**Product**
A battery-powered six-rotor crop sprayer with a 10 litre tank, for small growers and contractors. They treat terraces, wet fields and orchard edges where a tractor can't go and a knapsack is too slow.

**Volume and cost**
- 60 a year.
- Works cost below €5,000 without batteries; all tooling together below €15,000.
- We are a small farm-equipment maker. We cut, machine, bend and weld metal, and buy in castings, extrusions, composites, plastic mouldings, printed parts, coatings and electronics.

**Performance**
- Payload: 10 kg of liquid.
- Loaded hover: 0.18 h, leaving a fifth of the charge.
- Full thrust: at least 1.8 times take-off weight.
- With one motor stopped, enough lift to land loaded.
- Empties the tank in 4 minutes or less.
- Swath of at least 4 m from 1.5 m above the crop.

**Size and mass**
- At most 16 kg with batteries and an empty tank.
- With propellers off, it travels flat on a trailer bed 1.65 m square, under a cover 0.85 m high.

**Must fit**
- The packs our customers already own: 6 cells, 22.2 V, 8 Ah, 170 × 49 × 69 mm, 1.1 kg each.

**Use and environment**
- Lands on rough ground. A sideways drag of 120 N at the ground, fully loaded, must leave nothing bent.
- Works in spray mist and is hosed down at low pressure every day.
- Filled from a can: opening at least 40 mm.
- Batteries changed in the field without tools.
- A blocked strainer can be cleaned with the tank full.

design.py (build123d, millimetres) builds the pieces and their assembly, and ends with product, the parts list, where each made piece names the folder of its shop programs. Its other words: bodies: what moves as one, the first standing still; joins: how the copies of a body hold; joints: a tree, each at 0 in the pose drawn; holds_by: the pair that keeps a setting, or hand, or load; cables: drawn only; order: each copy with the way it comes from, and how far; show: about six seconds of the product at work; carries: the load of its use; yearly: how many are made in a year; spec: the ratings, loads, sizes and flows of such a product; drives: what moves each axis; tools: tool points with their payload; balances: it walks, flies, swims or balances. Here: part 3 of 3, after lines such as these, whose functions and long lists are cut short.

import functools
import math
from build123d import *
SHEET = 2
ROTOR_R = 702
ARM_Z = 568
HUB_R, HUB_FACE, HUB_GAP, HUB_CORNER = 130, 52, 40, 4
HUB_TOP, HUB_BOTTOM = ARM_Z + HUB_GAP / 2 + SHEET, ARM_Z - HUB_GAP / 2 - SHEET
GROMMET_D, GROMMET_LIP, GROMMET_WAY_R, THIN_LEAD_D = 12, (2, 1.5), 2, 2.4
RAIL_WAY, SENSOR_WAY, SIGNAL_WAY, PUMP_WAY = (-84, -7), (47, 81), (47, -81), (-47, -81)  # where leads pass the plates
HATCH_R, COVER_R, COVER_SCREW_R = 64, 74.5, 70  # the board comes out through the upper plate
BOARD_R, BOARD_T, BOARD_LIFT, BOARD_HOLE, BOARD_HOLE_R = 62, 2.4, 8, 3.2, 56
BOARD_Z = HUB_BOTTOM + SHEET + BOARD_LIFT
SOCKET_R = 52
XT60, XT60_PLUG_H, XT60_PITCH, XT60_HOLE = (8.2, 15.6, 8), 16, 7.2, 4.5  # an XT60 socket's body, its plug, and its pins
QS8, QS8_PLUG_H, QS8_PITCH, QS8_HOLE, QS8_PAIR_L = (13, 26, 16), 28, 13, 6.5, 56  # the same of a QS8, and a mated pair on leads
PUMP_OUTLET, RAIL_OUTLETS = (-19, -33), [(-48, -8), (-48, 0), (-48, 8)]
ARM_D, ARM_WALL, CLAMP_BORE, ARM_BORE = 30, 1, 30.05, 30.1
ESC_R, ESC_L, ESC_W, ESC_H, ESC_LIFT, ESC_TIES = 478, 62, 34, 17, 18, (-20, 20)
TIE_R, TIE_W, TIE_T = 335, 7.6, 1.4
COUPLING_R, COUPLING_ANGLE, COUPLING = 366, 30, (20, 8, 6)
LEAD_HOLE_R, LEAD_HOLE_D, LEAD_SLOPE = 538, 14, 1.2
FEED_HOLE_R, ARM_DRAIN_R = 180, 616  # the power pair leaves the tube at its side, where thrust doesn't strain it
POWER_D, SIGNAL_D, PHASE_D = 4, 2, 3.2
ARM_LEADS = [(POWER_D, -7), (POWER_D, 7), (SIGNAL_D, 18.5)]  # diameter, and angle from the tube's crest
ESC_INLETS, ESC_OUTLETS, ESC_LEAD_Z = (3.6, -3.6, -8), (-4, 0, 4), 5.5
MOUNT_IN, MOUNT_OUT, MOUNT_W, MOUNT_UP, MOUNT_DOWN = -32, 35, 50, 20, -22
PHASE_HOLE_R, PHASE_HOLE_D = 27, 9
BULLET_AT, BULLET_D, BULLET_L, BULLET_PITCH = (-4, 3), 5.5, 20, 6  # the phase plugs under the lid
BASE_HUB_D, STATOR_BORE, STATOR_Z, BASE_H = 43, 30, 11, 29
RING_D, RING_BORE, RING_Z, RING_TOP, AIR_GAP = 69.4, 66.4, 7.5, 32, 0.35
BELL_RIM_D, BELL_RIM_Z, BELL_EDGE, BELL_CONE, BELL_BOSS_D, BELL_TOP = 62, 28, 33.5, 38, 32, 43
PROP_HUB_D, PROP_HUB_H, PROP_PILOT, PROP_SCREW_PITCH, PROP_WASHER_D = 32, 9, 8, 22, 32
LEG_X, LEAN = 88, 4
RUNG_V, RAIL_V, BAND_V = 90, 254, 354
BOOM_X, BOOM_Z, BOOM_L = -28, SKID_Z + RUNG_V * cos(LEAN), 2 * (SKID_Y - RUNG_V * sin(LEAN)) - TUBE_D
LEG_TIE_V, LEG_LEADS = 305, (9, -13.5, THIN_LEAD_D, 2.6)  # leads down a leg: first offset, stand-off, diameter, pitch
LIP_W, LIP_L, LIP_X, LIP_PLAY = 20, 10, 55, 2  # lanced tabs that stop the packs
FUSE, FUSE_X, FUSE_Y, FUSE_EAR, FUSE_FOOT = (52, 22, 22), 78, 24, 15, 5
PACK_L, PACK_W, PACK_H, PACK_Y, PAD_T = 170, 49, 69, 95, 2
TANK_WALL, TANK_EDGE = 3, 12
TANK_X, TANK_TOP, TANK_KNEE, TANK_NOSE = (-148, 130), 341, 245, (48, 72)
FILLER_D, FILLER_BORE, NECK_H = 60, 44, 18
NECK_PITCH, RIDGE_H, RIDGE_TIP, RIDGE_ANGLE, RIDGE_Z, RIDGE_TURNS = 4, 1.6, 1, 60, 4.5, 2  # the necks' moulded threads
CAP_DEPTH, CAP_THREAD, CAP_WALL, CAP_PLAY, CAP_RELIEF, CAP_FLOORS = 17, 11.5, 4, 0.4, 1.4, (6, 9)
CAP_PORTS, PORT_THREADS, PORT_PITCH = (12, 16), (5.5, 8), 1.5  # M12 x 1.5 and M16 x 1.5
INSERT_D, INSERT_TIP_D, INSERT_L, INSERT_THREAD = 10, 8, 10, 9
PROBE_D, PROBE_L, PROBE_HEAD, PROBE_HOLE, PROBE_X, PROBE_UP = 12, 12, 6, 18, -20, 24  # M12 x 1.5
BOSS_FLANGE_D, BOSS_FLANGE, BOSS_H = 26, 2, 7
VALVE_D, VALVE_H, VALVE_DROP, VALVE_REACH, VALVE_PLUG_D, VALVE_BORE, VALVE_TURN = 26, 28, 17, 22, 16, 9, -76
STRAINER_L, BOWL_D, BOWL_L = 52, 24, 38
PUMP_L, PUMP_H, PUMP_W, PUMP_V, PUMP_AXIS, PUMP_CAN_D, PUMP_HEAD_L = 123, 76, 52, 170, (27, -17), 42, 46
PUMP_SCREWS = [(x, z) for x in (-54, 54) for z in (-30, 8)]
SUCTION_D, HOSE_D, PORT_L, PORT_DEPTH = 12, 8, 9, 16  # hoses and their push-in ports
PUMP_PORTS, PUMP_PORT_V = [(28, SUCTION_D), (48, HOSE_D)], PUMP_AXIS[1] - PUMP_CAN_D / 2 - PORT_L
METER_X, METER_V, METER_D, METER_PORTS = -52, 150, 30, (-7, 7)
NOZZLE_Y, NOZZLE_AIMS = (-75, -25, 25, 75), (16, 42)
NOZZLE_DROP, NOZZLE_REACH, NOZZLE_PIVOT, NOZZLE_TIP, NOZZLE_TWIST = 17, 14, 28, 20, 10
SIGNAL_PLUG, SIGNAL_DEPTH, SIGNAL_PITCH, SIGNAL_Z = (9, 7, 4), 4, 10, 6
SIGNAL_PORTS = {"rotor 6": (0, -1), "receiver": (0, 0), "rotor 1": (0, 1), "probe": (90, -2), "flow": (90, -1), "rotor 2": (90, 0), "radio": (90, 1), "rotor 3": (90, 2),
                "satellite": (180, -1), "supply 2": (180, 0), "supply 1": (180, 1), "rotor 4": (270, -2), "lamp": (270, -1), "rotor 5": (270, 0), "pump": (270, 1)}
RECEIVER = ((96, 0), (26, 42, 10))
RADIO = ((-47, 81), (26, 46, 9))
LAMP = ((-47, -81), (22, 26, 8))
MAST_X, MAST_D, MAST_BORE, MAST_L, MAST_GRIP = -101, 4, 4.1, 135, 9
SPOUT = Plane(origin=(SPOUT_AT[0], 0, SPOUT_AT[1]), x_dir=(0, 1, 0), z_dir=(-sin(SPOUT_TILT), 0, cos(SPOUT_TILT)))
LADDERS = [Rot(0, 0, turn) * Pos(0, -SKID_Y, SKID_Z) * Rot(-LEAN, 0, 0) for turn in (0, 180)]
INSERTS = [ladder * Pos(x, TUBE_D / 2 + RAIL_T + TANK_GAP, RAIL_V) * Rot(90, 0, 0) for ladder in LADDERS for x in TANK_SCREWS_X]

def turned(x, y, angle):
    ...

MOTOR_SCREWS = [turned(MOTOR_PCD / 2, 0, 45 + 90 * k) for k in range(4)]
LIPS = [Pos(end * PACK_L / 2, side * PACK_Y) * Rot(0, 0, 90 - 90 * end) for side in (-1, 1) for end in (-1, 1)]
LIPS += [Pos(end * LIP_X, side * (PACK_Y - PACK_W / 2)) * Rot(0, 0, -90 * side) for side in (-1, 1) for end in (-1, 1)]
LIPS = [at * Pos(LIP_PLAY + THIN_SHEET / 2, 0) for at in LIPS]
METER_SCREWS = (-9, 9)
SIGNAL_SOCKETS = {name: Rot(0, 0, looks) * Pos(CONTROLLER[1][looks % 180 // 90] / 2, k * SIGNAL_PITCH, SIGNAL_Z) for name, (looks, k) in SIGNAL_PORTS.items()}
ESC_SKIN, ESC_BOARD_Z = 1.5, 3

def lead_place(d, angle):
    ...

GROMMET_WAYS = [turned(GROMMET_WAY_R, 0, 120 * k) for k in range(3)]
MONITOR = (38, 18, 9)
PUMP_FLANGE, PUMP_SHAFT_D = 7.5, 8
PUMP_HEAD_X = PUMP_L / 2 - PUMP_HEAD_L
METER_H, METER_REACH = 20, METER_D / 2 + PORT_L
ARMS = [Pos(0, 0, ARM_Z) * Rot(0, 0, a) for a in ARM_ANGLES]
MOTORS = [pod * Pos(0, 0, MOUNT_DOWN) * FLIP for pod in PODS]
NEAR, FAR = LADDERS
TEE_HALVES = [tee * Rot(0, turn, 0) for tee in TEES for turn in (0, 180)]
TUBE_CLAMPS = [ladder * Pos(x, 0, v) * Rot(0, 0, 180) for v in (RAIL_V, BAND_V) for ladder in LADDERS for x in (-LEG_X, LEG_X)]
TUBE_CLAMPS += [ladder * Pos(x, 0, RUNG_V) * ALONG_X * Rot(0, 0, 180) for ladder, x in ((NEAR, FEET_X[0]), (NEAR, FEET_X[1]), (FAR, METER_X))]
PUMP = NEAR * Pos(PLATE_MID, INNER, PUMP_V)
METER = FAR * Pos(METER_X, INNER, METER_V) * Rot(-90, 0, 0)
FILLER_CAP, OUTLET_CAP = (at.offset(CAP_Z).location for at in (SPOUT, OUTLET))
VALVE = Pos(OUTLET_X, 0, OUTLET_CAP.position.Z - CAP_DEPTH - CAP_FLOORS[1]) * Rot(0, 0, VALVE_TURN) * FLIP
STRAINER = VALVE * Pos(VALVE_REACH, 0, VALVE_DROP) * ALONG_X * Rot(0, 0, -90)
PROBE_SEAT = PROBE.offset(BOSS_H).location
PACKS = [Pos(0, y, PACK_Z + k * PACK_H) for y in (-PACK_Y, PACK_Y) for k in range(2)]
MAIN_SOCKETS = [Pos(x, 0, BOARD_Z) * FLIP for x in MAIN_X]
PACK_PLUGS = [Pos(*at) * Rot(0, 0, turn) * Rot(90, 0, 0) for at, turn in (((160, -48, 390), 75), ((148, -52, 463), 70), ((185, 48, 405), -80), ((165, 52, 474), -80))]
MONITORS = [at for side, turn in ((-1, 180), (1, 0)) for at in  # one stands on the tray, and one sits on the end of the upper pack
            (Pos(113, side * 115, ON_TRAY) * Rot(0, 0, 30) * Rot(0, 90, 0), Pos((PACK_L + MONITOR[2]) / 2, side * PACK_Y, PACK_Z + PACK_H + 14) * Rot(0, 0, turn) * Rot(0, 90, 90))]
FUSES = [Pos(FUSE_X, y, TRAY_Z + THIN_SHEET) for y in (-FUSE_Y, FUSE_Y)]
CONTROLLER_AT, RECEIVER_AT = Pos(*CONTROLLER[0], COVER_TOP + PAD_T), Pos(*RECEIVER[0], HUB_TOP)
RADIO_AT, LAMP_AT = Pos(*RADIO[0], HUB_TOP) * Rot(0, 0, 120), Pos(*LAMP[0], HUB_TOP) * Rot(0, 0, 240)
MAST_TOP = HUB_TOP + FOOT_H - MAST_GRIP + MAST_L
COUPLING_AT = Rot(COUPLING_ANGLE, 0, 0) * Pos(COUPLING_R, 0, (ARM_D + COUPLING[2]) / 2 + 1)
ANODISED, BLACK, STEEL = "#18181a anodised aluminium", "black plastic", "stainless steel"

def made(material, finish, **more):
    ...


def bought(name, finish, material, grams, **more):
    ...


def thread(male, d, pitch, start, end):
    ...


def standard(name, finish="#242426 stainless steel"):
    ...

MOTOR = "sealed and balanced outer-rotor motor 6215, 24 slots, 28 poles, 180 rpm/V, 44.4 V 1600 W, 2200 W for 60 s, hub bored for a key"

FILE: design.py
ESC = "field-oriented speed controller 80 A, 12 cells, potted to IP67, with set current and speed limits and telemetry of both"
PUMP_UNIT = "brushless motor 44.4 V 60 W with controller and diaphragm pump head, 3.5 bar, 5 L/min, IP67, push-in ports 12 and 8"
VALVE_UNIT = "three-way valve M16x1.5, bore 9, with swivel stem, captive O-rings and drain spigot"
BUSH_UNIT = "rubber bush 13.5 x 12, bonded on a stainless sleeve 8 x 5.3 x 13"
pieces = {
    "Lower plate": made("aluminium 7075-T6", "#2a2b2d anodised aluminium"),
    "Upper plate": made("aluminium 7075-T6", "#6c6f70 anodised aluminium"),
    **{name: made("aluminium 6061-T6", ANODISED) for name in ("Arm clamp", "Arm cap")},
    "Side block": made("PA12", "#2b2826 plastic"),
    "Power board": made("FR4", "green plastic"),
    "Controller pad": made("foam", "black rubber"),
    "Mast foot": made("aluminium 6061-T6", ANODISED),
    "Hub cover": made("aluminium 5052-H32", "#6c6f70 anodised aluminium"),
    "Arm": made("aluminium 6061-T6", "#262424 anodised aluminium"),
    "Saddle": made("PA12", BLACK),
    "Motor mount": made("aluminium 6061-T6", ANODISED),
    "Mount lid": made("aluminium 5052-H32", "#3c3d3f anodised aluminium"),
    "Propeller washer": made("aluminium 7075-T6", ANODISED),
    "Leg bridge": made("aluminium 7075-T6", "#1c1e30 anodised aluminium"),
    **{name: made("aluminium 7075-T6", ANODISED) for name in ("Leg", "Skid")},
    **{name: made("aluminium 6061-T6", ANODISED) for name in ("Rung", "Boom", "Tank rail", "Tube clamp")},
    **{name: made("foam", "#333131 rubber") for name in ("End sleeve", "Middle sleeve", "Pack pad")},
    "Tee half": made("PA6-GF30", BLACK),
    "Tray rail": made("aluminium 5052-H32", ANODISED),
    "Tray": made("aluminium 5052-H32", "#7c7f7e anodised aluminium"),
    "Tank": made("HDPE", "#ecebe6 plastic"),
    "Filler cap": made("PP", "#1f66c8 plastic"),
    "Outlet cap": made("PP", "#ecebe6 plastic"),
    **{name: made("rubber EPDM", "black rubber") for name in ("Filler gasket", "Outlet gasket")},
    "Cover gasket": made("foam", "black rubber"),
    "Pump plate": made("aluminium 6061-T6", "#4d4a43 anodised aluminium"),
    "Sensor bracket": made("aluminium 6061-T6", ANODISED),
}
for name, piece in pieces.items():
    piece["folder"] = name.lower().replace(" ", "_")
PORT_THREAD = thread(True, CAP_PORTS[1], PORT_PITCH, (0, 0, 0), (0, 0, -PORT_THREADS[1]))
pieces |= {
    "Motor base": bought(MOTOR, "#303032 anodised aluminium", "aluminium 6061-T6", 74, threads=[thread(False, 4, 0.7, (*xy, 0), (*xy, STATOR_Z)) for xy in MOTOR_SCREWS]),
    "Bell": bought(MOTOR, ANODISED, "aluminium 7075-T6", 45, threads=[thread(False, 4, 0.7, (x, 0, BELL_TOP), (x, 0, RING_TOP)) for x in (-PROP_SCREW_PITCH / 2, PROP_SCREW_PITCH / 2)]),
    "Shaft": bought(MOTOR, STEEL, "stainless steel 303", 31),
    "Stator": bought(MOTOR, "copper", "electrical steel M270-35A", 190),
    "Magnet ring": bought(MOTOR, "blackened steel", "mild steel S235", 92),
    "Bearing outer ring": bought(MOTOR, "steel", "stainless steel 420", 6),  # 6900, sealed on both sides
    "Bearing inner ring": bought(MOTOR, "steel", "stainless steel 420", 3),
    "Wave washer": bought(MOTOR, STEEL, "stainless spring steel 301", 0.3),  # drawn flat, as high as it sits
    "Circlip": bought(MOTOR, STEEL, "stainless spring steel 301", 0.4),  # drawn closed
    **{f"Propeller {hand}": bought(f"balanced carbon propeller 26 x 10 inch, {hand}, 5500 rpm, hub bored for a key", "#85888a plastic", "carbon fibre", 115) for hand in ("CCW", "CW")},
    "Speed controller case": bought(ESC, "#dedcd8 paint", "aluminium 6061-T6", 40),
    "Speed controller board": bought(ESC, "green plastic", "FR4", 45),
    "Flight controller": bought("flight controller 5 V 3 W with two supply inputs, gyros, accelerometers and barometer, splash-proof", "#b4b7b8 paint", "aluminium 6061-T6", 50),
    "Receiver": bought("2.4 GHz radio receiver 5 V 0.3 W", BLACK, "ABS", 14),
    "Telemetry radio": bought("telemetry radio 12 V 2 W", "#8b8e90 paint", "aluminium 6061-T6", 22),
    "Status lamp": bought("status lamp with arming button 5 V 0.5 W", "#9a9c9c plastic", "PC", 9),
    "Satellite receiver": bought("satellite receiver with compass 5 V 0.4 W", "white plastic", "ASA", 30),
    "Mast": bought("pultruded carbon antenna rod 4 x 135, with a flat at each end", "#3a3a3a plastic", "carbon fibre", 2.6),
    "Battery pack": bought("lithium-polymer pack, 6 cells, 22.2 V 8 Ah 25 C, with protection, thermistor and balance lead", "#e4e0d6 plastic", "PVC", 1100),
    "Pack plug": bought("QS8 anti-spark plug and socket 180 A", "#e8e4dc plastic", "PA6", 36),  # the two halves drawn as one
    "Main socket": bought("QS8 socket 180 A", BLACK, "PA6", 18),
    "Main plug": bought("QS8 lead plug 180 A", BLACK, "PA6", 18),
    "Phase plug": bought("3.5 mm bullet plug and socket 60 A, sleeved", BLACK, "brass C360", 2),  # the two halves drawn as one
    "Fuse": bought("MIDI fuse 150 A 58 V in a covered holder", BLACK, "PA6-GF30", 35),
    "Cell monitor": bought("cell voltage alarm for 6 cells, 0.1 W", "white plastic", "ABS", 9),
    "Arm socket": bought("XT60 board socket 60 A", "yellow plastic", "PA6", 4),
    "Arm plug": bought("XT60 right-angle lead plug 60 A", BLACK, "PA6", 4),
    "Signal plug": bought("keyed and sealed signal plug, 6 poles", "white plastic", "PA6", 0.3),
    "Signal coupling": bought("keyed and sealed signal plug and socket, 4 poles", "white plastic", "PA6", 1),  # the two halves drawn as one
    "Strap": bought("hook-and-loop strap 20 x 500 with buckle", "black fabric", "fabric", 9),
    "Lead tie": bought("cable tie 7.6 x 200", "white plastic", "PA6", 2),
    "Controller tie": bought("cable tie 3.6 x 250", "#d8d6d0 plastic", "PA6", 1),
    "Leg tie": bought("cable tie 3.6 x 100", BLACK, "PA6", 0.5),
    "Grommet": bought("rubber membrane grommet 14 x 1, for three leads", "black rubber", "rubber EPDM", 1),
    "Feed grommet": bought("rubber membrane grommet 14 x 1, for two leads", "black rubber", "rubber EPDM", 1),
    "Lead grommet": bought("rubber membrane grommet 12 x 2, for three leads", "black rubber", "rubber EPDM", 1),
    "Lead bush": bought("rubber cable bush 9 x 7.5 x 10", "black rubber", "silicone", 0.3),
    "Lip guard": bought("self-adhesive rubber edge trim 10 x 4.5 for 1.5 sheet, 20 long", "black rubber", "rubber EPDM", 0.8),
    "Skid plug": bought("rubber tube plug 14 x 1.5", "black rubber", "rubber EPDM", 1),
    "Pump": bought(PUMP_UNIT, BLACK, "PA6-GF30", 300, threads=[thread(False, 4, 0.7, (x, 0, z), (x, PUMP_FLANGE, z)) for x, z in PUMP_SCREWS]),
    "Pump rotor": bought(PUMP_UNIT, "steel", "steel C45", 88),
    "Flow sensor": bought("turbine flow sensor 5 V 0.05 W, 0.3 to 6 L/min, push-in ports 8", BLACK, "acetal (POM)", 25, threads=[thread(False, 3, 0.5, (0, v, 0), (0, v, 7)) for v in METER_SCREWS]),
    "Level probe": bought("optical level probe M12x1.5 with captive O-ring, 5 V 0.1 W", BLACK, "PPSU", 8, threads=[thread(True, PROBE_D, PORT_PITCH, (0, 0, 0), (0, 0, -PROBE_L))]),
    **{name: bought(f"flat-fan nozzle {fan}-02 on a swivel body with anti-drip valve and boom clip, 8 mm hose", BLACK, "acetal (POM)", 14) for name, fan in (("Nozzle", 50), ("Outer nozzle", 40))},
    "Line plug": bought("push-in blanking plug 8", "blue plastic", "acetal (POM)", 1),
    "Valve body": bought(VALVE_UNIT, BLACK, "PP", 13, threads=[PORT_THREAD, thread(False, CAP_PORTS[1], PORT_PITCH, (VALVE_REACH, 0, VALVE_DROP), (VALVE_REACH - PORT_THREADS[1] - 2, 0, VALVE_DROP))]),
    "Valve plug": bought(VALVE_UNIT, "blue plastic", "acetal (POM)", 7),
    "Strainer": bought("line strainer M16x1.5 with captive O-ring, 50 mesh, screw-off bowl, push-in port 12", BLACK, "PP", 18, threads=[PORT_THREAD]),
    "Vent": bought("vent valve M12x1.5 with captive O-ring", "#1f66c8 plastic", "PA6", 2, threads=[thread(True, CAP_PORTS[0], PORT_PITCH, (0, 0, 0), (0, 0, -PORT_THREADS[0]))]),
    "Tank boss": bought("spin-weld fitting M12x1.5", "#ecebe6 plastic", "HDPE", 3, threads=[thread(False, PROBE_D, PORT_PITCH, (0, 0, BOSS_H), (0, 0, -TANK_WALL))]),
    "Tank insert": bought("blind heat-set insert M5 x 10, tapered and knurled", "aluminium", "aluminium 6061-T6", 1.2, threads=[thread(False, 5, 0.8, (0, 0, 0), (0, 0, -INSERT_THREAD))]),
    "Tank bush": bought(BUSH_UNIT, "black rubber", "rubber EPDM", 1.3),
    "Bush sleeve": bought(BUSH_UNIT, STEEL, "stainless steel 304", 2.9),
    "Standoff": bought("hexagon standoff M3 x 8", STEEL, "stainless steel 304", 1.2, threads=[thread(False, 3, 0.5, (0, 0, 0), (0, 0, BOARD_LIFT))]),
    # Screws are stainless, bright or blackened. Those without a lock nut are set with thread locker, except the tees', which cut their own thread.
    "Hub bolt": standard("ISO4762 M3x25", STEEL),
    "Leg nut": standard("ISO10511 M3", STEEL),
    **{name: standard("ISO7380 M3x6", STEEL) for name in ("Standoff screw", "Board screw", "Tray screw")},

    **{name: standard("ISO7380 M3x8", STEEL) for name in ("Plate screw", "Cover screw")},
    **{name: standard("ISO7380 M3x8") for name in ("Lid screw", "Sensor screw", "Fuse screw")},
    **{name: standard("ISO7380 M4x8") for name in ("Tab screw", "Pump screw")},
    **{name: standard("ISO7380 M4x10") for name in ("Mast screw", "Bridge screw")},
    "Mast set screw": standard("ISO4026 M3x4"),
    **{name: standard("CLINCH M3", STEEL) for name in ("Clamp nut", "Tray nut", "Fuse nut", "Cover nut")},  # the hardened kind, which also clinches in 7075
    "Pinch screw": standard("ISO4762 M3x14"),
    "Motor screw": standard("ISO4762 M4x12", STEEL),
    "Propeller screw": standard("ISO7380 M4x20"),
    "Leg bolt": standard("ISO4762 M3x25"),
    "Tee screw": standard("TAPPING 2.9x16"),
    "Rail screw": standard("ISO4762 M3x16"),
    "Clamp screw": standard("ISO4762 M3x14"),
    "Tank screw": standard("ISO7380 M5x20"),
    "Arm pin": standard("ISO2338 4x8", STEEL),
    **{name: standard("ISO2338 3x8", STEEL) for name in ("Mount pin", "Propeller key")},
    "Rail pin": standard("ISO2338 3x6", STEEL),
    "Foot pin": standard("ISO2338 2x6", STEEL),
}


def copy(name, k=0):
    return f"{name}-{k + 1}"


def copies(name, count, k=0):
    """The k-th set of count copies."""
    return [copy(name, k * count + i) for i in range(count)]


def point(frame, x=0, y=0, z=0):
    return [round(v, 3) for v in (frame * Pos(x, y, z)).position]


def way(frame, x=0, y=0, z=0):
    return [round(v, 6) for v in ((frame * Pos(x, y, z)).position - frame.position).normalized()]


WORLD, SIX = Location(), range(6)
ROTOR_NAMES = [f"rotor {k + 1}" for k in SIX]
PROP_COPIES = [copy("Propeller CW" if k % 2 else "Propeller CCW", k // 2) for k in SIX]
NOZZLE_COPIES = ["Outer nozzle-1", "Nozzle-1", "Nozzle-2", "Outer nozzle-2"]
bodies = {"frame": ["Lower plate-1"], "pump rotor": ["Pump rotor-1"], "valve plug": ["Valve plug-1"]}
for k in SIX:
    bodies[ROTOR_NAMES[k]] = [*(copy(name, k) for name in ("Bell", "Magnet ring", "Shaft", "Circlip", "Propeller key", "Propeller washer")), PROP_COPIES[k],
                              *copies("Bearing inner ring", 2, k), *copies("Propeller screw", 2, k)]

# The run and the branch of each tee
TEE_TUBES = [(run, branch) for n in range(2) for run, branch in
             [(copy("Skid", n), leg) for leg in copies("Leg", 2, n)] + [(leg, copy("Rung", n)) for leg in copies("Leg", 2, n)]] + [(rung, "Boom-1") for rung in copies("Rung", 2)]
CLAMPED_TUBES = copies("Leg", 4) * 2 + ["Rung-1", "Rung-1", "Rung-2"]
CLINCHED = [copy("Tray rail", k // 4) for k in range(8)] + ["Pump plate-1"] * 4 + ["Sensor bracket-1"] * 2
joins = [
    *[[half, tube, "clamp"] for k, tubes in enumerate(TEE_TUBES) for half in copies("Tee half", 2, k) for tube in tubes],
    *[[copy("Tube clamp", k), tube, "clamp"] for k, tube in enumerate(CLAMPED_TUBES)],
    *[[copy("Clamp nut", k), sheet, "press"] for k, sheet in enumerate(CLINCHED)],
    *[[copy("Tray nut", k), copy("Tray rail", k % 2), "press"] for k in range(4)],
    *[[copy(name, k), copy("Skid", k // 2), how] for name, how in (("End sleeve", "glue"), ("Skid plug", "press")) for k in range(4)],
    *[[copy("Middle sleeve", k), copy("Skid", k), "glue"] for k in range(2)],
    *[[copy("Leg bridge", bridge), leg, "glue"] for bridge, leg in zip((0, 1, 1, 0), copies("Leg", 4))],
    *[[copy("Rail pin", k), copy("Tube clamp", k), "press"] for k in range(8)],
    *[[nut, sheet, "press"] for name, count, sheet in (("Fuse nut", 4, "Tray-1"), ("Cover nut", 6, "Upper plate-1")) for nut in copies(name, count)],
    ["Tank boss-1", "Tank-1", "weld"],  # by spinning
    ["Filler gasket-1", "Filler cap-1", "press"], ["Outlet gasket-1", "Outlet cap-1", "press"],
    *[[insert, "Tank-1", "press"] for insert in copies("Tank insert", 8)],  # pressed hot, so that the plastic flows round their knurls
    *[[copy("Tank bush", k), copy("Tank rail", k // 4), "press"] for k in range(8)],  # each slides to where the tank's wall stands
    ["Leg tie-1", "Leg-2", "tie"], ["Leg tie-2", "Leg-3", "tie"],
    *[[grommet, plate, "snap"] for k, plate in enumerate(("Lower plate-1", "Upper plate-1")) for grommet in copies("Lead grommet", 3, k)],
    *[[nozzle, "Boom-1", "clamp"] for nozzle in NOZZLE_COPIES],
    ["Line plug-1", "Outer nozzle-1", "press"],  # held by the port's collet and sealed by its O-ring
    *[[socket, "Power board-1", "solder"] for socket in copies("Main socket", 2)],
    *[[copy("Main plug", k), copy("Main socket", k), "press"] for k in range(2)],  # held by its spring contacts, and pulled by hand
    *[[plug, "Flight controller-1", "press"] for plug in copies("Signal plug", len(SIGNAL_PORTS))],  # held by its seal and contacts, and pulled by hand
    *[[name, "Tray-1", "glue"] for name in copies("Pack pad", 2) + copies("Lip guard", len(LIPS))],
    *[[copy("Cell monitor", k), copy("Battery pack", k) if k % 2 else "Tray-1", "glue"] for k in range(4)],  # on hook-and-loop tape, and pulled off by hand
    *[[*copies("Battery pack", 2, k), "glue"] for k in range(2)],  # hook-and-loop tape between the two packs of a string
    *[[copy("Strap", k), held, "tie"] for k in range(2) for held in (copy("Battery pack", 2 * k + 1), copy("Tray rail", k))],  # drawn tight through its buckle
    *[[name, "Upper plate-1", "glue"] for name in ("Receiver-1", "Telemetry radio-1", "Status lamp-1")],  # double-sided tape
    ["Controller pad-1", "Hub cover-1", "glue"], ["Flight controller-1", "Controller pad-1", "glue"],  # the pad is self-adhesive on both faces
    ["Mast-1", "Mast foot-1", "glue"], ["Satellite receiver-1", "Mast-1", "glue"], *[[pin, "Mast foot-1", "press"] for pin in copies("Foot pin", 2)],
]
for k in SIX:
    tube = copy("Arm", k)
    joins += [
        *[[half, tube, "clamp"] for half in copies("Arm clamp", 2, k) + copies("Arm cap", 2, k)],
        [copy("Motor mount", k), tube, "clamp"], [copy("Grommet", k), tube, "snap"], [copy("Feed grommet", k), tube, "snap"], [copy("Lead tie", k), tube, "tie"],
        *[[tie, held, "tie"] for tie in copies("Controller tie", 2, k) for held in (tube, copy("Speed controller case", k))],
        [copy("Saddle", k), copy("Speed controller case", k), "glue"],  # double-sided tape
        [copy("Lead bush", k), copy("Motor mount", k), "press"],
        [copy("Arm pin", k), copy("Arm clamp", 2 * k), "press"], [copy("Mount pin", k), copy("Motor mount", k), "press"], [copy("Propeller key", k), copy("Bell", k), "press"],
        [copy("Arm socket", k), "Power board-1", "solder"],
        [copy("Arm plug", k), copy("Arm socket", k), "press"],  # held by its spring contacts, and pulled by hand
    ]

# ---------------------------------------------------------------- leads and hoses

RED, DARK, GREY, HOSE = "#b8202a rubber", "black rubber", "#8a8a8a rubber", "#e6d8cc plastic"
UP, DOWN, PLUS_X, MINUS_X, PLUS_Y, MINUS_Y = (0, 0, 1), (0, 0, -1), (1, 0, 0), (-1, 0, 0), (0, 1, 0), (0, -1, 0)


def lead(d, finish, *stops, frame=WORLD):
    """A stop is a point and its heading, or a point alone, which heads from the stop before to the stop after."""
    places = [Vector(*(s[0] if len(s) == 2 else s)) for s in stops]
    ways = [s[1] if len(s) == 2 else (places[k + 1] - places[k]).normalized() + (places[k] - places[k - 1]).normalized() for k, s in enumerate(stops)]
    return {"d": d, "finish": finish, "through": [["frame", point(frame, *p), way(frame, *w)] for p, w in zip(places, ways)]}


def stop(frame, at, heading):
    return point(frame, *at), way(frame, *heading)


# Supply rails
#   44.4 V, 70 A in loaded hover and 286 A with all six drives at their peak: two strings of two 200 A packs.
#     Each string: 143 A at most through 180 A anti-spark plugs, a 150 A fuse and 7 AWG leads to its 180 A socket under the power board.
#     Each rotor: 48 A at most through a 60 A fuse on the board, its XT60 socket and a 12 AWG pair to its 80 A controller, and three phase leads with bullet plugs to its stator.
#       The controller is set to hold the phase current to 57 A (3 N m), the battery's to 48 A and the speed to 4300 rpm, and reports all three.
#     Pump with its own controller: 1.4 A through a 5 A fuse and a pair down the near front leg.
#   5 V, 1 A, twice, from two fused converters on the power board: the flight controller runs on either, and feeds receiver, satellite receiver and status lamp.
#     Flow sensor and level probe have a branch of the second to themselves, behind a resettable fuse.
#   12 V, 1 A, from a third fused converter: telemetry radio.
# The flight controller sends a pulse to each speed controller and to the pump, and reads the battery's divider.
# It holds all six rotors at idle until each reports its speed, stops them all if one runs ahead on the ground, and cuts their total current back after a set time.
# The transmitter's stop switch and the arming button stop the pulses to all seven drives; only the packs' plugs take the voltage off. There are no brakes or encoders.
# A signal lead has two to six cores and a balance lead seven; each is drawn as one
cables = []
BOARD_TOP, DECK, MOUTH_Z = BOARD_Z + BOARD_T, HUB_TOP - ARM_Z, ESC_LIFT + ESC_LEAD_Z
PLUG_LEAD_Z, WALL_R = BOARD_TOP + XT60[2] + XT60_PLUG_H - POWER_D - ARM_Z, (ARM_D - ARM_WALL) / 2
FEED_CLIMB = [(FEED_HOLE_R + 15, 13, -88, 5.5, (1, 0, 0.15)), (FEED_HOLE_R + 70, 4, -45, 7.5, (1, -0.16, 0.16))]  # from the tube's side to its crest


def signal(name, heading=PLUS_X, aside=0):
    """Where a lead leaves its plug in the flight controller."""
    return stop(CONTROLLER_AT * SIGNAL_SOCKETS[name], (SIGNAL_PLUG[0] - SIGNAL_DEPTH, aside, 0), heading)


def straight(middle, heading, run):
    """The two ends of a straight stretch."""
    return [(Vector(*middle) + Vector(*heading).normalized() * end * run / 2, heading) for end in (-1, 1)]


def through(xy, k, z, heading):
    """The k-th passage of a grommet in the plate whose underside is at z."""
    return straight(Vector(*xy, z + SHEET / 2) + Vector(*GROMMET_WAYS[k]), heading, SHEET + 2 * GROMMET_LIP[1])


for at, name in zip(ARMS, ROTOR_NAMES):
    inlets = [((ESC_R - ESC_L / 2 + ESC_SKIN, y, MOUTH_Z), PLUS_X) for y in ESC_INLETS]
    for (d, lie), finish, side, inlet in zip(ARM_LEADS, ("#4a2a2c rubber", DARK), (1, -1), inlets):
        z = -side * (d + 0.1) / 2
        climb = [((r, *lead_place(d + lift, angle - side * apart)), heading) for r, lift, angle, apart, heading in FEED_CLIMB]
        cables.append(lead(d, finish, ((SOCKET_R + XT60[0] / 2, side * XT60_PITCH / 2, PLUG_LEAD_Z), PLUS_X), ((HUB_R, side * d, z), PLUS_X), ((FEED_HOLE_R - 17, 5, z), PLUS_X),
                           *straight((FEED_HOLE_R, WALL_R, z), (1, LEAD_SLOPE, 0), 2 * d), *climb,
                           *[((r, *lead_place(d, lie)), PLUS_X) for r in (TIE_R - 30, ESC_R - ESC_L - 10)], inlet, frame=at))
    d, lie = ARM_LEADS[2]
    ends = [stop(at * COUPLING_AT, (end * COUPLING[0] / 2, 0, 0), PLUS_X) for end in (-1, 1)]
    cables.append(lead(d, GREY, signal(name), *[stop(at, (r, -5, DECK + up), PLUS_X) for r, up in ((COVER_R + 5, 5), (HUB_R - 4, 2.5))],
                       *[stop(at, (r, *lead_place(d, lie)), PLUS_X) for r in (HUB_R + 55, TIE_R + TIE_W)], ends[0]))
    cables.append(lead(d, GREY, ends[1], stop(at, *inlets[2])))
    for phase, outlet in zip((-1, 0, 1), ESC_OUTLETS):
        y, (bunch_x, bunch_y) = phase * (PHASE_D + 0.1), turned(0.6 * PHASE_D, 0, 120 * phase)
        hole = (ROTOR_R + PHASE_HOLE_R + bunch_x, bunch_y)
        plug_in, plug_out = (((ROTOR_R + BULLET_AT[0] + end * BULLET_L / 2, phase * BULLET_PITCH, BULLET_AT[1]), PLUS_X) for end in (-1, 1))
        cables.append(lead(PHASE_D, DARK, ((ESC_R + ESC_L / 2 - ESC_SKIN, outlet, MOUTH_Z), PLUS_X), ((LEAD_HOLE_R - 20, y, MOUTH_Z), PLUS_X), *straight((LEAD_HOLE_R, y, WALL_R), (1, 0, -LEAD_SLOPE), 2 * PHASE_D),
                           ((LEAD_HOLE_R + 24, y, BULLET_AT[1]), PLUS_X), plug_in, frame=at))
        cables.append(lead(PHASE_D, DARK, plug_out, ((*hole, -15), DOWN), ((*hole, MOUNT_DOWN - 8.6), DOWN), frame=at))

PACK_LEAD_D, MAIN_LEAD_D, PACK_END = 6, 7, PACK_L / 2


def plug_end(k, end, pole, heading=1):
    """A pole (1 is plus) at the pack's end (-1) or the harness's end (1) of a pack's plug."""
    return stop(PACK_PLUGS[k], (end * QS8_PAIR_L / 2, pole * QS8_PITCH / 2, 0), (heading, 0, 0))


PACK_LOOPS = [(132, -101, 387), (117, -97, 458), (150, 104, 398), (134, 108, 464)]
BALANCE_LOOPS = [(104, -108, 410), (108, -58, 460), (104, 108, 410), (108, 58, 460)]
for k, (pack, monitor) in enumerate(zip(PACKS, MONITORS)):
    _, y, z = pack.position + Vector(0, 0, PACK_H / 2)
    for pole, finish in ((1, RED), (-1, DARK)):
        up = pole * QS8_PITCH / 2
        cables.append(lead(PACK_LEAD_D, finish, ((PACK_END, y, z + up), PLUS_X), (*PACK_LOOPS[k][:2], PACK_LOOPS[k][2] + up), plug_end(k, -1, pole)))
    cables.append(lead(3, "white rubber", ((PACK_END, y + math.copysign(1, y) * (-14 if k % 2 else 10), z + 28), PLUS_X), BALANCE_LOOPS[k], stop(monitor, (-MONITOR[0] / 2, 0, 0), PLUS_X)))
PLUS_LOOPS = [[(148, 13, 484), (104, 2, 506), (88, -28, 474), (119, -30, 431), (136, -26, 384)], [(155, -12, 500), (116, 7, 520), (108, 47, 483), (129, 50, 426), (137, 35, 384)]]
MINUS_LOOPS = [[(148, 20, 391), (107, 18, 414), (80, 13, 450), (40, 11, 470)], [(173, -24, 420), (165, -35, 485), (115, -34, 521), (71, 10, 488), (19, 23, 464)]]
FUSED_LOOPS = [[(16, -15, 391)], [(2, 10, 392)]]
LINK_LOOPS = [[(172, 4, 411), (168, 4, 440)], [(189, -5, 425), (179, -6, 452)]]
for k, (fuse, socket) in enumerate(zip(FUSES, MAIN_SOCKETS)):
    terminals = [stop(fuse, (end * FUSE[0] / 2, 0, FUSE[2] / 2), MINUS_X) for end in (1, -1)]
    plus, minus = (stop(socket, (0, pole * QS8_PITCH / 2, QS8[2] + QS8_PLUG_H), DOWN) for pole in (1, -1))
    cables += [
        lead(MAIN_LEAD_D, RED, plug_end(2 * k + 1, 1, 1), *PLUS_LOOPS[k], terminals[0]),
        lead(MAIN_LEAD_D, RED, terminals[1], *FUSED_LOOPS[k], plus),
        lead(MAIN_LEAD_D, "#5a1c20 rubber", plug_end(2 * k, 1, -1), *MINUS_LOOPS[k], minus),
        lead(MAIN_LEAD_D, RED, plug_end(2 * k, 1, 1), *LINK_LOOPS[k], plug_end(2 * k + 1, 1, -1, -1)),  # the link that puts two packs in series
    ]

RUN_X, RUN_Y, RUN_D, RUN_PITCH = LEG_LEADS
for k, (d, finish) in enumerate(((RUN_D, RED), (RUN_D, DARK), (SIGNAL_D, GREY))):  # the pump's pair and its signal
    s = RUN_PITCH * k
    if k < 2:
        start = [((PUMP_OUTLET[0] + 2.5 - 5 * k, PUMP_OUTLET[1], BOARD_TOP + 10), UP), ((-31 - 1.5 * s, -56, ARM_Z + 15), (-0.5, -0.85, 0)), *through(PUMP_WAY, k, HUB_BOTTOM, DOWN),
                 (-34 - s, -118 - s, 510), (-18, -131 - s, 462), ((16, -134 - s, 442), PLUS_X), (62 + s, -140 - s, 446)]
    else:
        start = [signal("pump"), ((32, -58, HUB_TOP + 16), (0.5, -0.8, 0)), *through(SIGNAL_WAY, 0, HUB_TOP - SHEET, DOWN), *through(SIGNAL_WAY, 0, HUB_BOTTOM, DOWN), (60, -120, 505), (76, -146, 470)]
    cables.append(lead(d, finish, *start, *[stop(NEAR, (LEG_X - RUN_X + s, RUN_Y, v), DOWN) for v in (BAND_V + 20, LEG_TIE_V, RAIL_V - 20)],
                       stop(NEAR, (LEG_X + 10 + 1.5 * s, -11, 205), (0.5, 0.4, -1)), stop(NEAR, (LEG_X + 14 + 1.5 * s, 16, 165), (0, 1, -0.8)),
                       stop(PUMP, (PUMP_L / 2 - 6, PUMP_AXIS[0] - 3 + s, PUMP_AXIS[1] - 4), MINUS_X)))
for k, (name, ending) in enumerate((("flow", [stop(FAR, (METER_X - 8, 16, METER_V + 38), (0.6, 0.5, -1)), stop(METER, (0, -METER_D / 2, METER_H / 2), PLUS_Y)]),
                                    ("probe", [stop(FAR, (-40, 45, 175), (1, 0.6, -0.8)), stop(PROBE_SEAT, (0, 0, PROBE_HEAD), DOWN)]))):  # down the far front leg
    s = RUN_PITCH * k
    cables.append(lead(RUN_D, DARK, signal(name), ((30 + 2 * s, 58, HUB_TOP + 16), (0.5, 0.8, 0)), *through(SENSOR_WAY, 1 - k, HUB_TOP - SHEET, DOWN), *through(SENSOR_WAY, 1 - k, HUB_BOTTOM, DOWN),
                       (58 + 1.5 * s, 120, 505), (70 + s, 144, 470),
                       *[stop(FAR, (RUN_X - LEG_X - s, RUN_Y, v), DOWN) for v in (BAND_V + 30, LEG_TIE_V, RAIL_V - 16)], stop(FAR, (19 - LEG_X - s, -3, 212), (0.2, 1, -1)), *ending))
RAIL_ENDS = [[((-66, -14, HUB_TOP + 18), PLUS_X), signal("supply 1", MINUS_X)], [((-66, -4, HUB_TOP + 16), PLUS_X), signal("supply 2", MINUS_X)],
             [((-76, 12, HUB_TOP + 22), (0.4, 1, 0)), (-56, 40, HUB_TOP + 12), stop(RADIO_AT, (-RADIO[1][0] / 2, 14, 5), PLUS_X)]]
for (x, y), k, finish, ending in zip(RAIL_OUTLETS, (2, 0, 1), (GREY, GREY, DARK), RAIL_ENDS):  # 5 V with the battery's divider, 5 V with the sensors' branch, and 12 V
    outlet, passage = Vector(x, y, BOARD_TOP + 6), through(RAIL_WAY, k, HUB_TOP - SHEET, UP)
    across = passage[0][0] - outlet
    cables.append(lead(THIN_LEAD_D, finish, (outlet, UP), *straight(outlet + across / 2, (across.X, across.Y, 0), math.hypot(across.X, across.Y) - across.Z), *passage, *ending))
cables += [
    lead(THIN_LEAD_D, GREY, signal("radio"), stop(RADIO_AT, (-RADIO[1][0] / 2, -6, 5), PLUS_X)),
    lead(THIN_LEAD_D, "white rubber", signal("lamp"), stop(LAMP_AT, (-LAMP[1][0] / 2, 0, 5.5), PLUS_X)),
    lead(THIN_LEAD_D, DARK, signal("receiver"), stop(RECEIVER_AT, (-RECEIVER[1][0] / 2, 0, 5), PLUS_X)),
    *[lead(1.6, finish, signal("satellite", aside=-y), ((MAST_X + 28, 8 + y, HUB_TOP + 10), MINUS_X), *[((MAST_X + 3, y, HUB_TOP + up), UP) for up in (44, 113)],
           ((MAST_X + 9, y, MAST_TOP), UP)) for y, finish in ((-0.85, GREY), (0.85, DARK))],  # 5 V with the data pair, and the return
]
# Hoses run from strainer to pump, to flow sensor, and on from nozzle to nozzle: 3.2 L/min at 3 bar
PUMP_IN, PUMP_OUT = (stop(PUMP, (x, PUMP_AXIS[0], PUMP_PORT_V), DOWN) for x, _ in PUMP_PORTS)
METER_IN, METER_OUT = (stop(METER, (x, METER_REACH, METER_H / 2 + 2), heading) for x, heading in zip(METER_PORTS, (MINUS_Y, PLUS_Y)))
NOZZLE_Z = BOOM_Z - NOZZLE_DROP
cables += [
    lead(SUCTION_D, HOSE, PUMP_IN, (37, -107, 94), stop(STRAINER, (0, 0, STRAINER_L), DOWN)),
    lead(HOSE_D, HOSE, PUMP_OUT, (60, -112, 108), *[((60, y, 98), PLUS_Y) for y in (-87, 99)], (60, 125, 110), METER_IN),
    lead(HOSE_D, HOSE, METER_OUT, (35, 139, 105), (5, 140, 89), (-19, 127, 86), *[((BOOM_X, NOZZLE_Y[-1] + NOZZLE_REACH + y, NOZZLE_Z), MINUS_Y) for y in (14, 0)]),
    *[lead(HOSE_D, HOSE, ((BOOM_X, a + NOZZLE_REACH, NOZZLE_Z), PLUS_Y), ((BOOM_X, b - NOZZLE_REACH, NOZZLE_Z), PLUS_Y)) for a, b in zip(NOZZLE_Y, NOZZLE_Y[1:])],
]

# ---------------------------------------------------------------- order of assembly


def put(names, heading=None, travel=30, frame=WORLD):
    step = {"put": [names] if isinstance(names, str) else names}
    return step | {"from": way(frame, *heading), "travel": travel} if heading else step


def tied(names):
    return put(names) | {"in_place": "tied"}


def group(name, steps, heading=None, travel=30, frame=WORLD):
    return [{"group": name, "steps": steps}, put("@" + name, heading, travel, frame)]


def tee_steps(k):
    halves = (2 * k, 2 * k + 1)
    return [put(copy(name, h), UP, 25, TEE_HALVES[h]) for name in ("Tee half", "Tee screw") for h in halves]


def clamp_steps(k):
    screws = copies("Rail screw", 2, k) if k < 4 else copies("Clamp screw", 2, k - 4)
    pin = [put(copy("Rail pin", k), PLUS_Y, 10, TUBE_CLAMPS[k])] * (k < 8)
    return [*group(f"clamp {k + 1}", [put(copy("Tube clamp", k)), *pin], PLUS_Y, 25, TUBE_CLAMPS[k]), put(screws, PLUS_Y, 25, TUBE_CLAMPS[k])]


def ladder_steps(n, carried):
    at = LADDERS[n]
    tray_rail = [put(copy("Tray rail", n)), put(copies("Clamp nut", 4, n), PLUS_Y, 10, at), put([copy("Tray nut", n), copy("Tray nut", n + 2)], DOWN, 10)]
    return [
        put(copy("Skid", n)), put(copy("Middle sleeve", n), PLUS_X, 270, at),
        *[put(copy(name, 2 * n + end), (1 - 2 * end, 0, 0), 80, at) for name in ("End sleeve", "Skid plug") for end in range(2)],
        put(copies("Leg", 2, n), UP, 30, at), *tee_steps(4 * n), *tee_steps(4 * n + 1),
        put(copy("Rung", n), MINUS_Y, 30, at), *tee_steps(4 * n + 2), *tee_steps(4 * n + 3),
        *carried,
        put(copy("Tank rail", n), PLUS_Y, 30, at), *clamp_steps(2 * n), *clamp_steps(2 * n + 1), put(copy("Tab screw", n), MINUS_Y, 15, at),
        *group(f"tray rail {n + 1}", tray_rail, PLUS_Y, 30, at), *clamp_steps(4 + 2 * n), *clamp_steps(5 + 2 * n),
    ]


def arm_steps(k):
    at = ARMS[k]
    motor = [*(copy(name, k) for name in ("Motor base", "Stator", "Wave washer", "Magnet ring", "Bell", "Shaft", "Circlip")), *copies("Bearing outer ring", 2, k), *copies("Bearing inner ring", 2, k)]
    controller = [put([copy("Speed controller case", k), copy("Speed controller board", k)]), put(copy("Saddle", k), DOWN, 15)]
    return [
        put(copy("Arm", k)), put(copy("Grommet", k), UP, 15), put(copy("Feed grommet", k), PLUS_Y, 15, at),
        put(copy("Motor mount", k), PLUS_X, 65, at), put(copy("Mount pin", k), UP, 15), put(copy("Pinch screw", k), PLUS_Y, 25, at),
        *group(f"motor {k + 1}", [put(motor), put(copy("Propeller key", k), DOWN, 15)], DOWN, 20),
        put(copies("Motor screw", 4, k), UP, 55), put(copy("Lead bush", k), UP, 55), put(copies("Phase plug", 3, k), UP, 25),
        put(copy("Mount lid", k), UP, 15), put(copies("Lid screw", 4, k), UP, 15),
        *group(f"controller {k + 1}", controller, UP, 20), tied(copies("Controller tie", 2, k)), tied(copy("Lead tie", k)), put(copy("Signal coupling", k), UP, 15, at * COUPLING_AT),
    ]


def leg_bolt_steps(n):
    return [put(copies("Leg bolt", 2, n), PLUS_X, 35, LADDERS[n]), put(copies("Leg nut", 2, n), MINUS_X, 15, LADDERS[n])]


def string_steps(k):
    """A string is lifted over the tray's lips and drawn out backward."""
    built, placed = group(f"string {k + 1}", [put(copy("Battery pack", 2 * k)), put(copy("Battery pack", 2 * k + 1), UP)])
    lift = LIP_L
    return [built, placed | {"path": [[0, 0, lift], [-200, 0, 0]]}]


def cap_steps(name, steps, at):
    built, placed = group(name, steps, UP, CAP_DEPTH + NECK_PITCH, at)
    return [built, placed | {"lead": NECK_PITCH, "at": point(at)}]


boom_steps = [put("Boom-1"), *[put(name, MINUS_Y, 260) for name in NOZZLE_COPIES[::-1]], put("Line plug-1", MINUS_Y, 15)]
filler_steps = [put("Filler cap-1"), put("Filler gasket-1", DOWN, 25, FILLER_CAP), put("Vent-1", UP, 15, FILLER_CAP)]
outlet_steps = [put("Outlet cap-1"), put("Outlet gasket-1", UP, 25)]
tank_steps = [put("Tank-1"), *[put(copies("Tank insert", 4, n), MINUS_Y, 15, LADDERS[n]) for n in range(2)],
              *[put(name, UP, 25, PROBE_SEAT) for name in ("Tank boss-1", "Level probe-1")],
              *cap_steps("filler cap", filler_steps, FILLER_CAP), *cap_steps("outlet cap", outlet_steps, OUTLET_CAP),
              put(["Valve body-1", "Valve plug-1"], DOWN, 15), put("Strainer-1", UP, 15, STRAINER)]
pump_steps = [put("Pump plate-1"), put(copies("Clamp nut", 4, 2), PLUS_Y, 10, NEAR),
              put(["Pump-1", "Pump rotor-1"], PLUS_Y, 20, NEAR), put(copies("Pump screw", 4), MINUS_Y, 20, NEAR)]
meter_steps = [put("Sensor bracket-1"), put(copies("Clamp nut", 2, 6), PLUS_Y, 10, FAR), put("Flow sensor-1", PLUS_Y, 20, FAR), put(copies("Sensor screw", 2), MINUS_Y, 15, FAR)]
board_steps = [put("Power board-1"), put(copies("Arm socket", 6), UP, 20), put(copies("Main socket", 2), DOWN, 20)]
deck_steps = [put("Lower plate-1"), put(copies("Lead grommet", 3), UP, 15), put(copies("Arm clamp", 12), UP), put(copies("Plate screw", 24), DOWN, 15), put(copies("Arm pin", 6), UP),
              put(copies("Standoff", 4), UP, 15), put(copies("Standoff screw", 4), DOWN, 15), *group("board", board_steps, UP, 40), put(copies("Board screw", 4), UP, 15)]
tray_steps = [put("Tray-1"), put(copies("Fuse nut", 4), DOWN, 10), put(copies("Fuse", 2), UP, 15), put(copies("Fuse screw", 4), UP, 30)]
mast_steps = [put("Mast foot-1"), put(copies("Foot pin", 2), DOWN, 10), put("Mast-1", UP), put("Mast set screw-1", PLUS_X, 10), put("Satellite receiver-1", UP)]
top_steps = [put("Upper plate-1"), put(copies("Cover nut", 6), DOWN, 10), put(copies("Lead grommet", 3, 1), UP, 15)]
order = [
    *group("near ladder", ladder_steps(0, [*group("boom", boom_steps, PLUS_Y), *tee_steps(8), *group("pump", pump_steps, PLUS_Y, 40, NEAR), *clamp_steps(8), *clamp_steps(9)])),
    put(copies("Leg bridge", 2), UP, 40, NEAR), *leg_bolt_steps(0),
    *group("far ladder", ladder_steps(1, [*group("flow sensor", meter_steps, PLUS_Y, 40, FAR), *clamp_steps(10)]), DOWN, 40, FAR), *leg_bolt_steps(1), *tee_steps(9),
    *group("tank", tank_steps, PLUS_X, 420), *[put([copy("Tank bush", k), copy("Bush sleeve", k)], UP, 20, INSERTS[k]) for k in range(8)],
    *[put(copies("Tank screw", 4, n), MINUS_Y, 25, LADDERS[n]) for n in range(2)],
    *group("tray", tray_steps, PLUS_X, 260), put(copies("Tray screw", 4), UP, 15), put(copies("Pack pad", 2), UP, 15), put(copies("Lip guard", len(LIPS)), UP, 15),
    *group("deck", deck_steps, UP), put(copies("Bridge screw", 8), UP, 20),
    # Each arm drops on its dowel and is capped before the next
    *[step for k in SIX for step in (*group(f"arm {k + 1}", arm_steps(k), UP, 60), put(copies("Arm cap", 2, k), UP), put(copies("Hub bolt", 4, k), UP, 35))],
    put(copies("Arm plug", 6), UP, 40), put(copies("Side block", 6), UP, 50),
    *group("top", [*top_steps, *group("mast", mast_steps, UP), put("Mast screw-1", DOWN, 20)], UP), put(copies("Plate screw", 24, 1), UP, 15),
    put("Cover gasket-1", UP), put("Hub cover-1", UP), put(copies("Cover screw", 6), UP, 15), put(copies("Main plug", 2), DOWN), tied(copies("Leg tie", 2)),
    put(["Controller pad-1", "Receiver-1", "Telemetry radio-1", "Status lamp-1"], UP), put("Flight controller-1", UP),
    *[put(copy("Signal plug", k), PLUS_X, 12, at) for k, at in enumerate(SIGNAL_SOCKETS.values())],
    *string_steps(0), *string_steps(1), tied(copies("Strap", 2)),
    put(copies("Cell monitor", 4), (1, 0, 0.6), 130), put(copies("Pack plug", 4), (1, 0, 1), 80),
    put(PROP_COPIES, DOWN), put(copies("Propeller washer", 6), DOWN), put(copies("Propeller screw", 12), DOWN),
]


def spin(turns, pump=0):
    """Neighbouring rotors turn opposite ways, so that their torques cancel."""
    return {name: 360 * turns * (-1) ** k for k, name in enumerate(ROTOR_NAMES)} | {"pump": 360 * pump}


product = {
    "name": "Six-rotor crop sprayer with a 10 litre tank",
    "yearly": 60,
    "pieces": pieces,
    "bodies": bodies,
    "joins": joins,
    "joints": [*[{"name": name, "type": "hinge", "on": "frame", "moves": name, "at": point(motor, z=BASE_H / 2), "axis": [0, 0, 1]} for name, motor in zip(ROTOR_NAMES, MOTORS)],
               {"name": "pump", "type": "hinge", "on": "frame", "moves": "pump rotor", "at": point(PUMP, PUMP_HEAD_X, *PUMP_AXIS), "axis": [1, 0, 0]},
               {"name": "valve", "type": "hinge", "on": "frame", "moves": "valve plug", "at": point(VALVE, z=VALVE_DROP), "axis": [0, 0, 1], "holds_by": ["Valve plug-1", "Valve body-1"]}],
    # A rotor gives 42 N in loaded hover at 3100 rpm and 1.3 N m, and 82 N at 4300 rpm and 2.5 N m
    "drives": [*[{"joint": name, "by": [copy("Stator", k), copy("Magnet ring", k)], "rated": 1.8, "peak": 3, "speed": 25800, "brake": False} for k, name in enumerate(ROTOR_NAMES)],
               {"joint": "pump", "by": ["Pump-1", "Pump rotor-1"], "rated": 0.15, "peak": 0.3, "speed": 18000, "brake": False}],
    "tools": [{"on": "Tank-1", "at": [0, 0, TANK_KNEE + 20], "payload_kg": 10}],
    "balances": True,
    "cables": cables,
    "order": order,
    "show": [{"move": spin(1), "seconds": 1.5}, {"move": spin(5), "seconds": 2, "steady": True}, {"move": spin(12, 6), "seconds": 2.5, "steady": True}],
    "carries": [{"on": ["Tank-1"], "newtons": 200}, {"on": ["Tray-1"], "newtons": 90}],  # liquid and packs at full thrust, which is nearly twice the weight
    "spec": {"grams": 15800,
             "volts": 44.4, "watts": 3060, "run_hours": 0.18,  # loaded hover, leaving a fifth of the charge
             "loads": [{"on": "Motor mount-1", "newtons": 82, "way": [0, 0, 1]},
                       {"in": "Tank-1", "bar": 0.05}],  # vented: only the liquid's own head
             "flows": [{"of": "water", "bar": 0.05, "in": point(SPOUT.location, z=NECK_H / 2), "out": out, "open": {"valve": turn}, "shut": {"valve": 90}, "bore": 8}
                       for turn, out in ((0, point(STRAINER, z=STRAINER_L - 6)), (180, point(VALVE, -VALVE_REACH, 0, VALVE_DROP)))]},  # to the pump, and to the drain
}
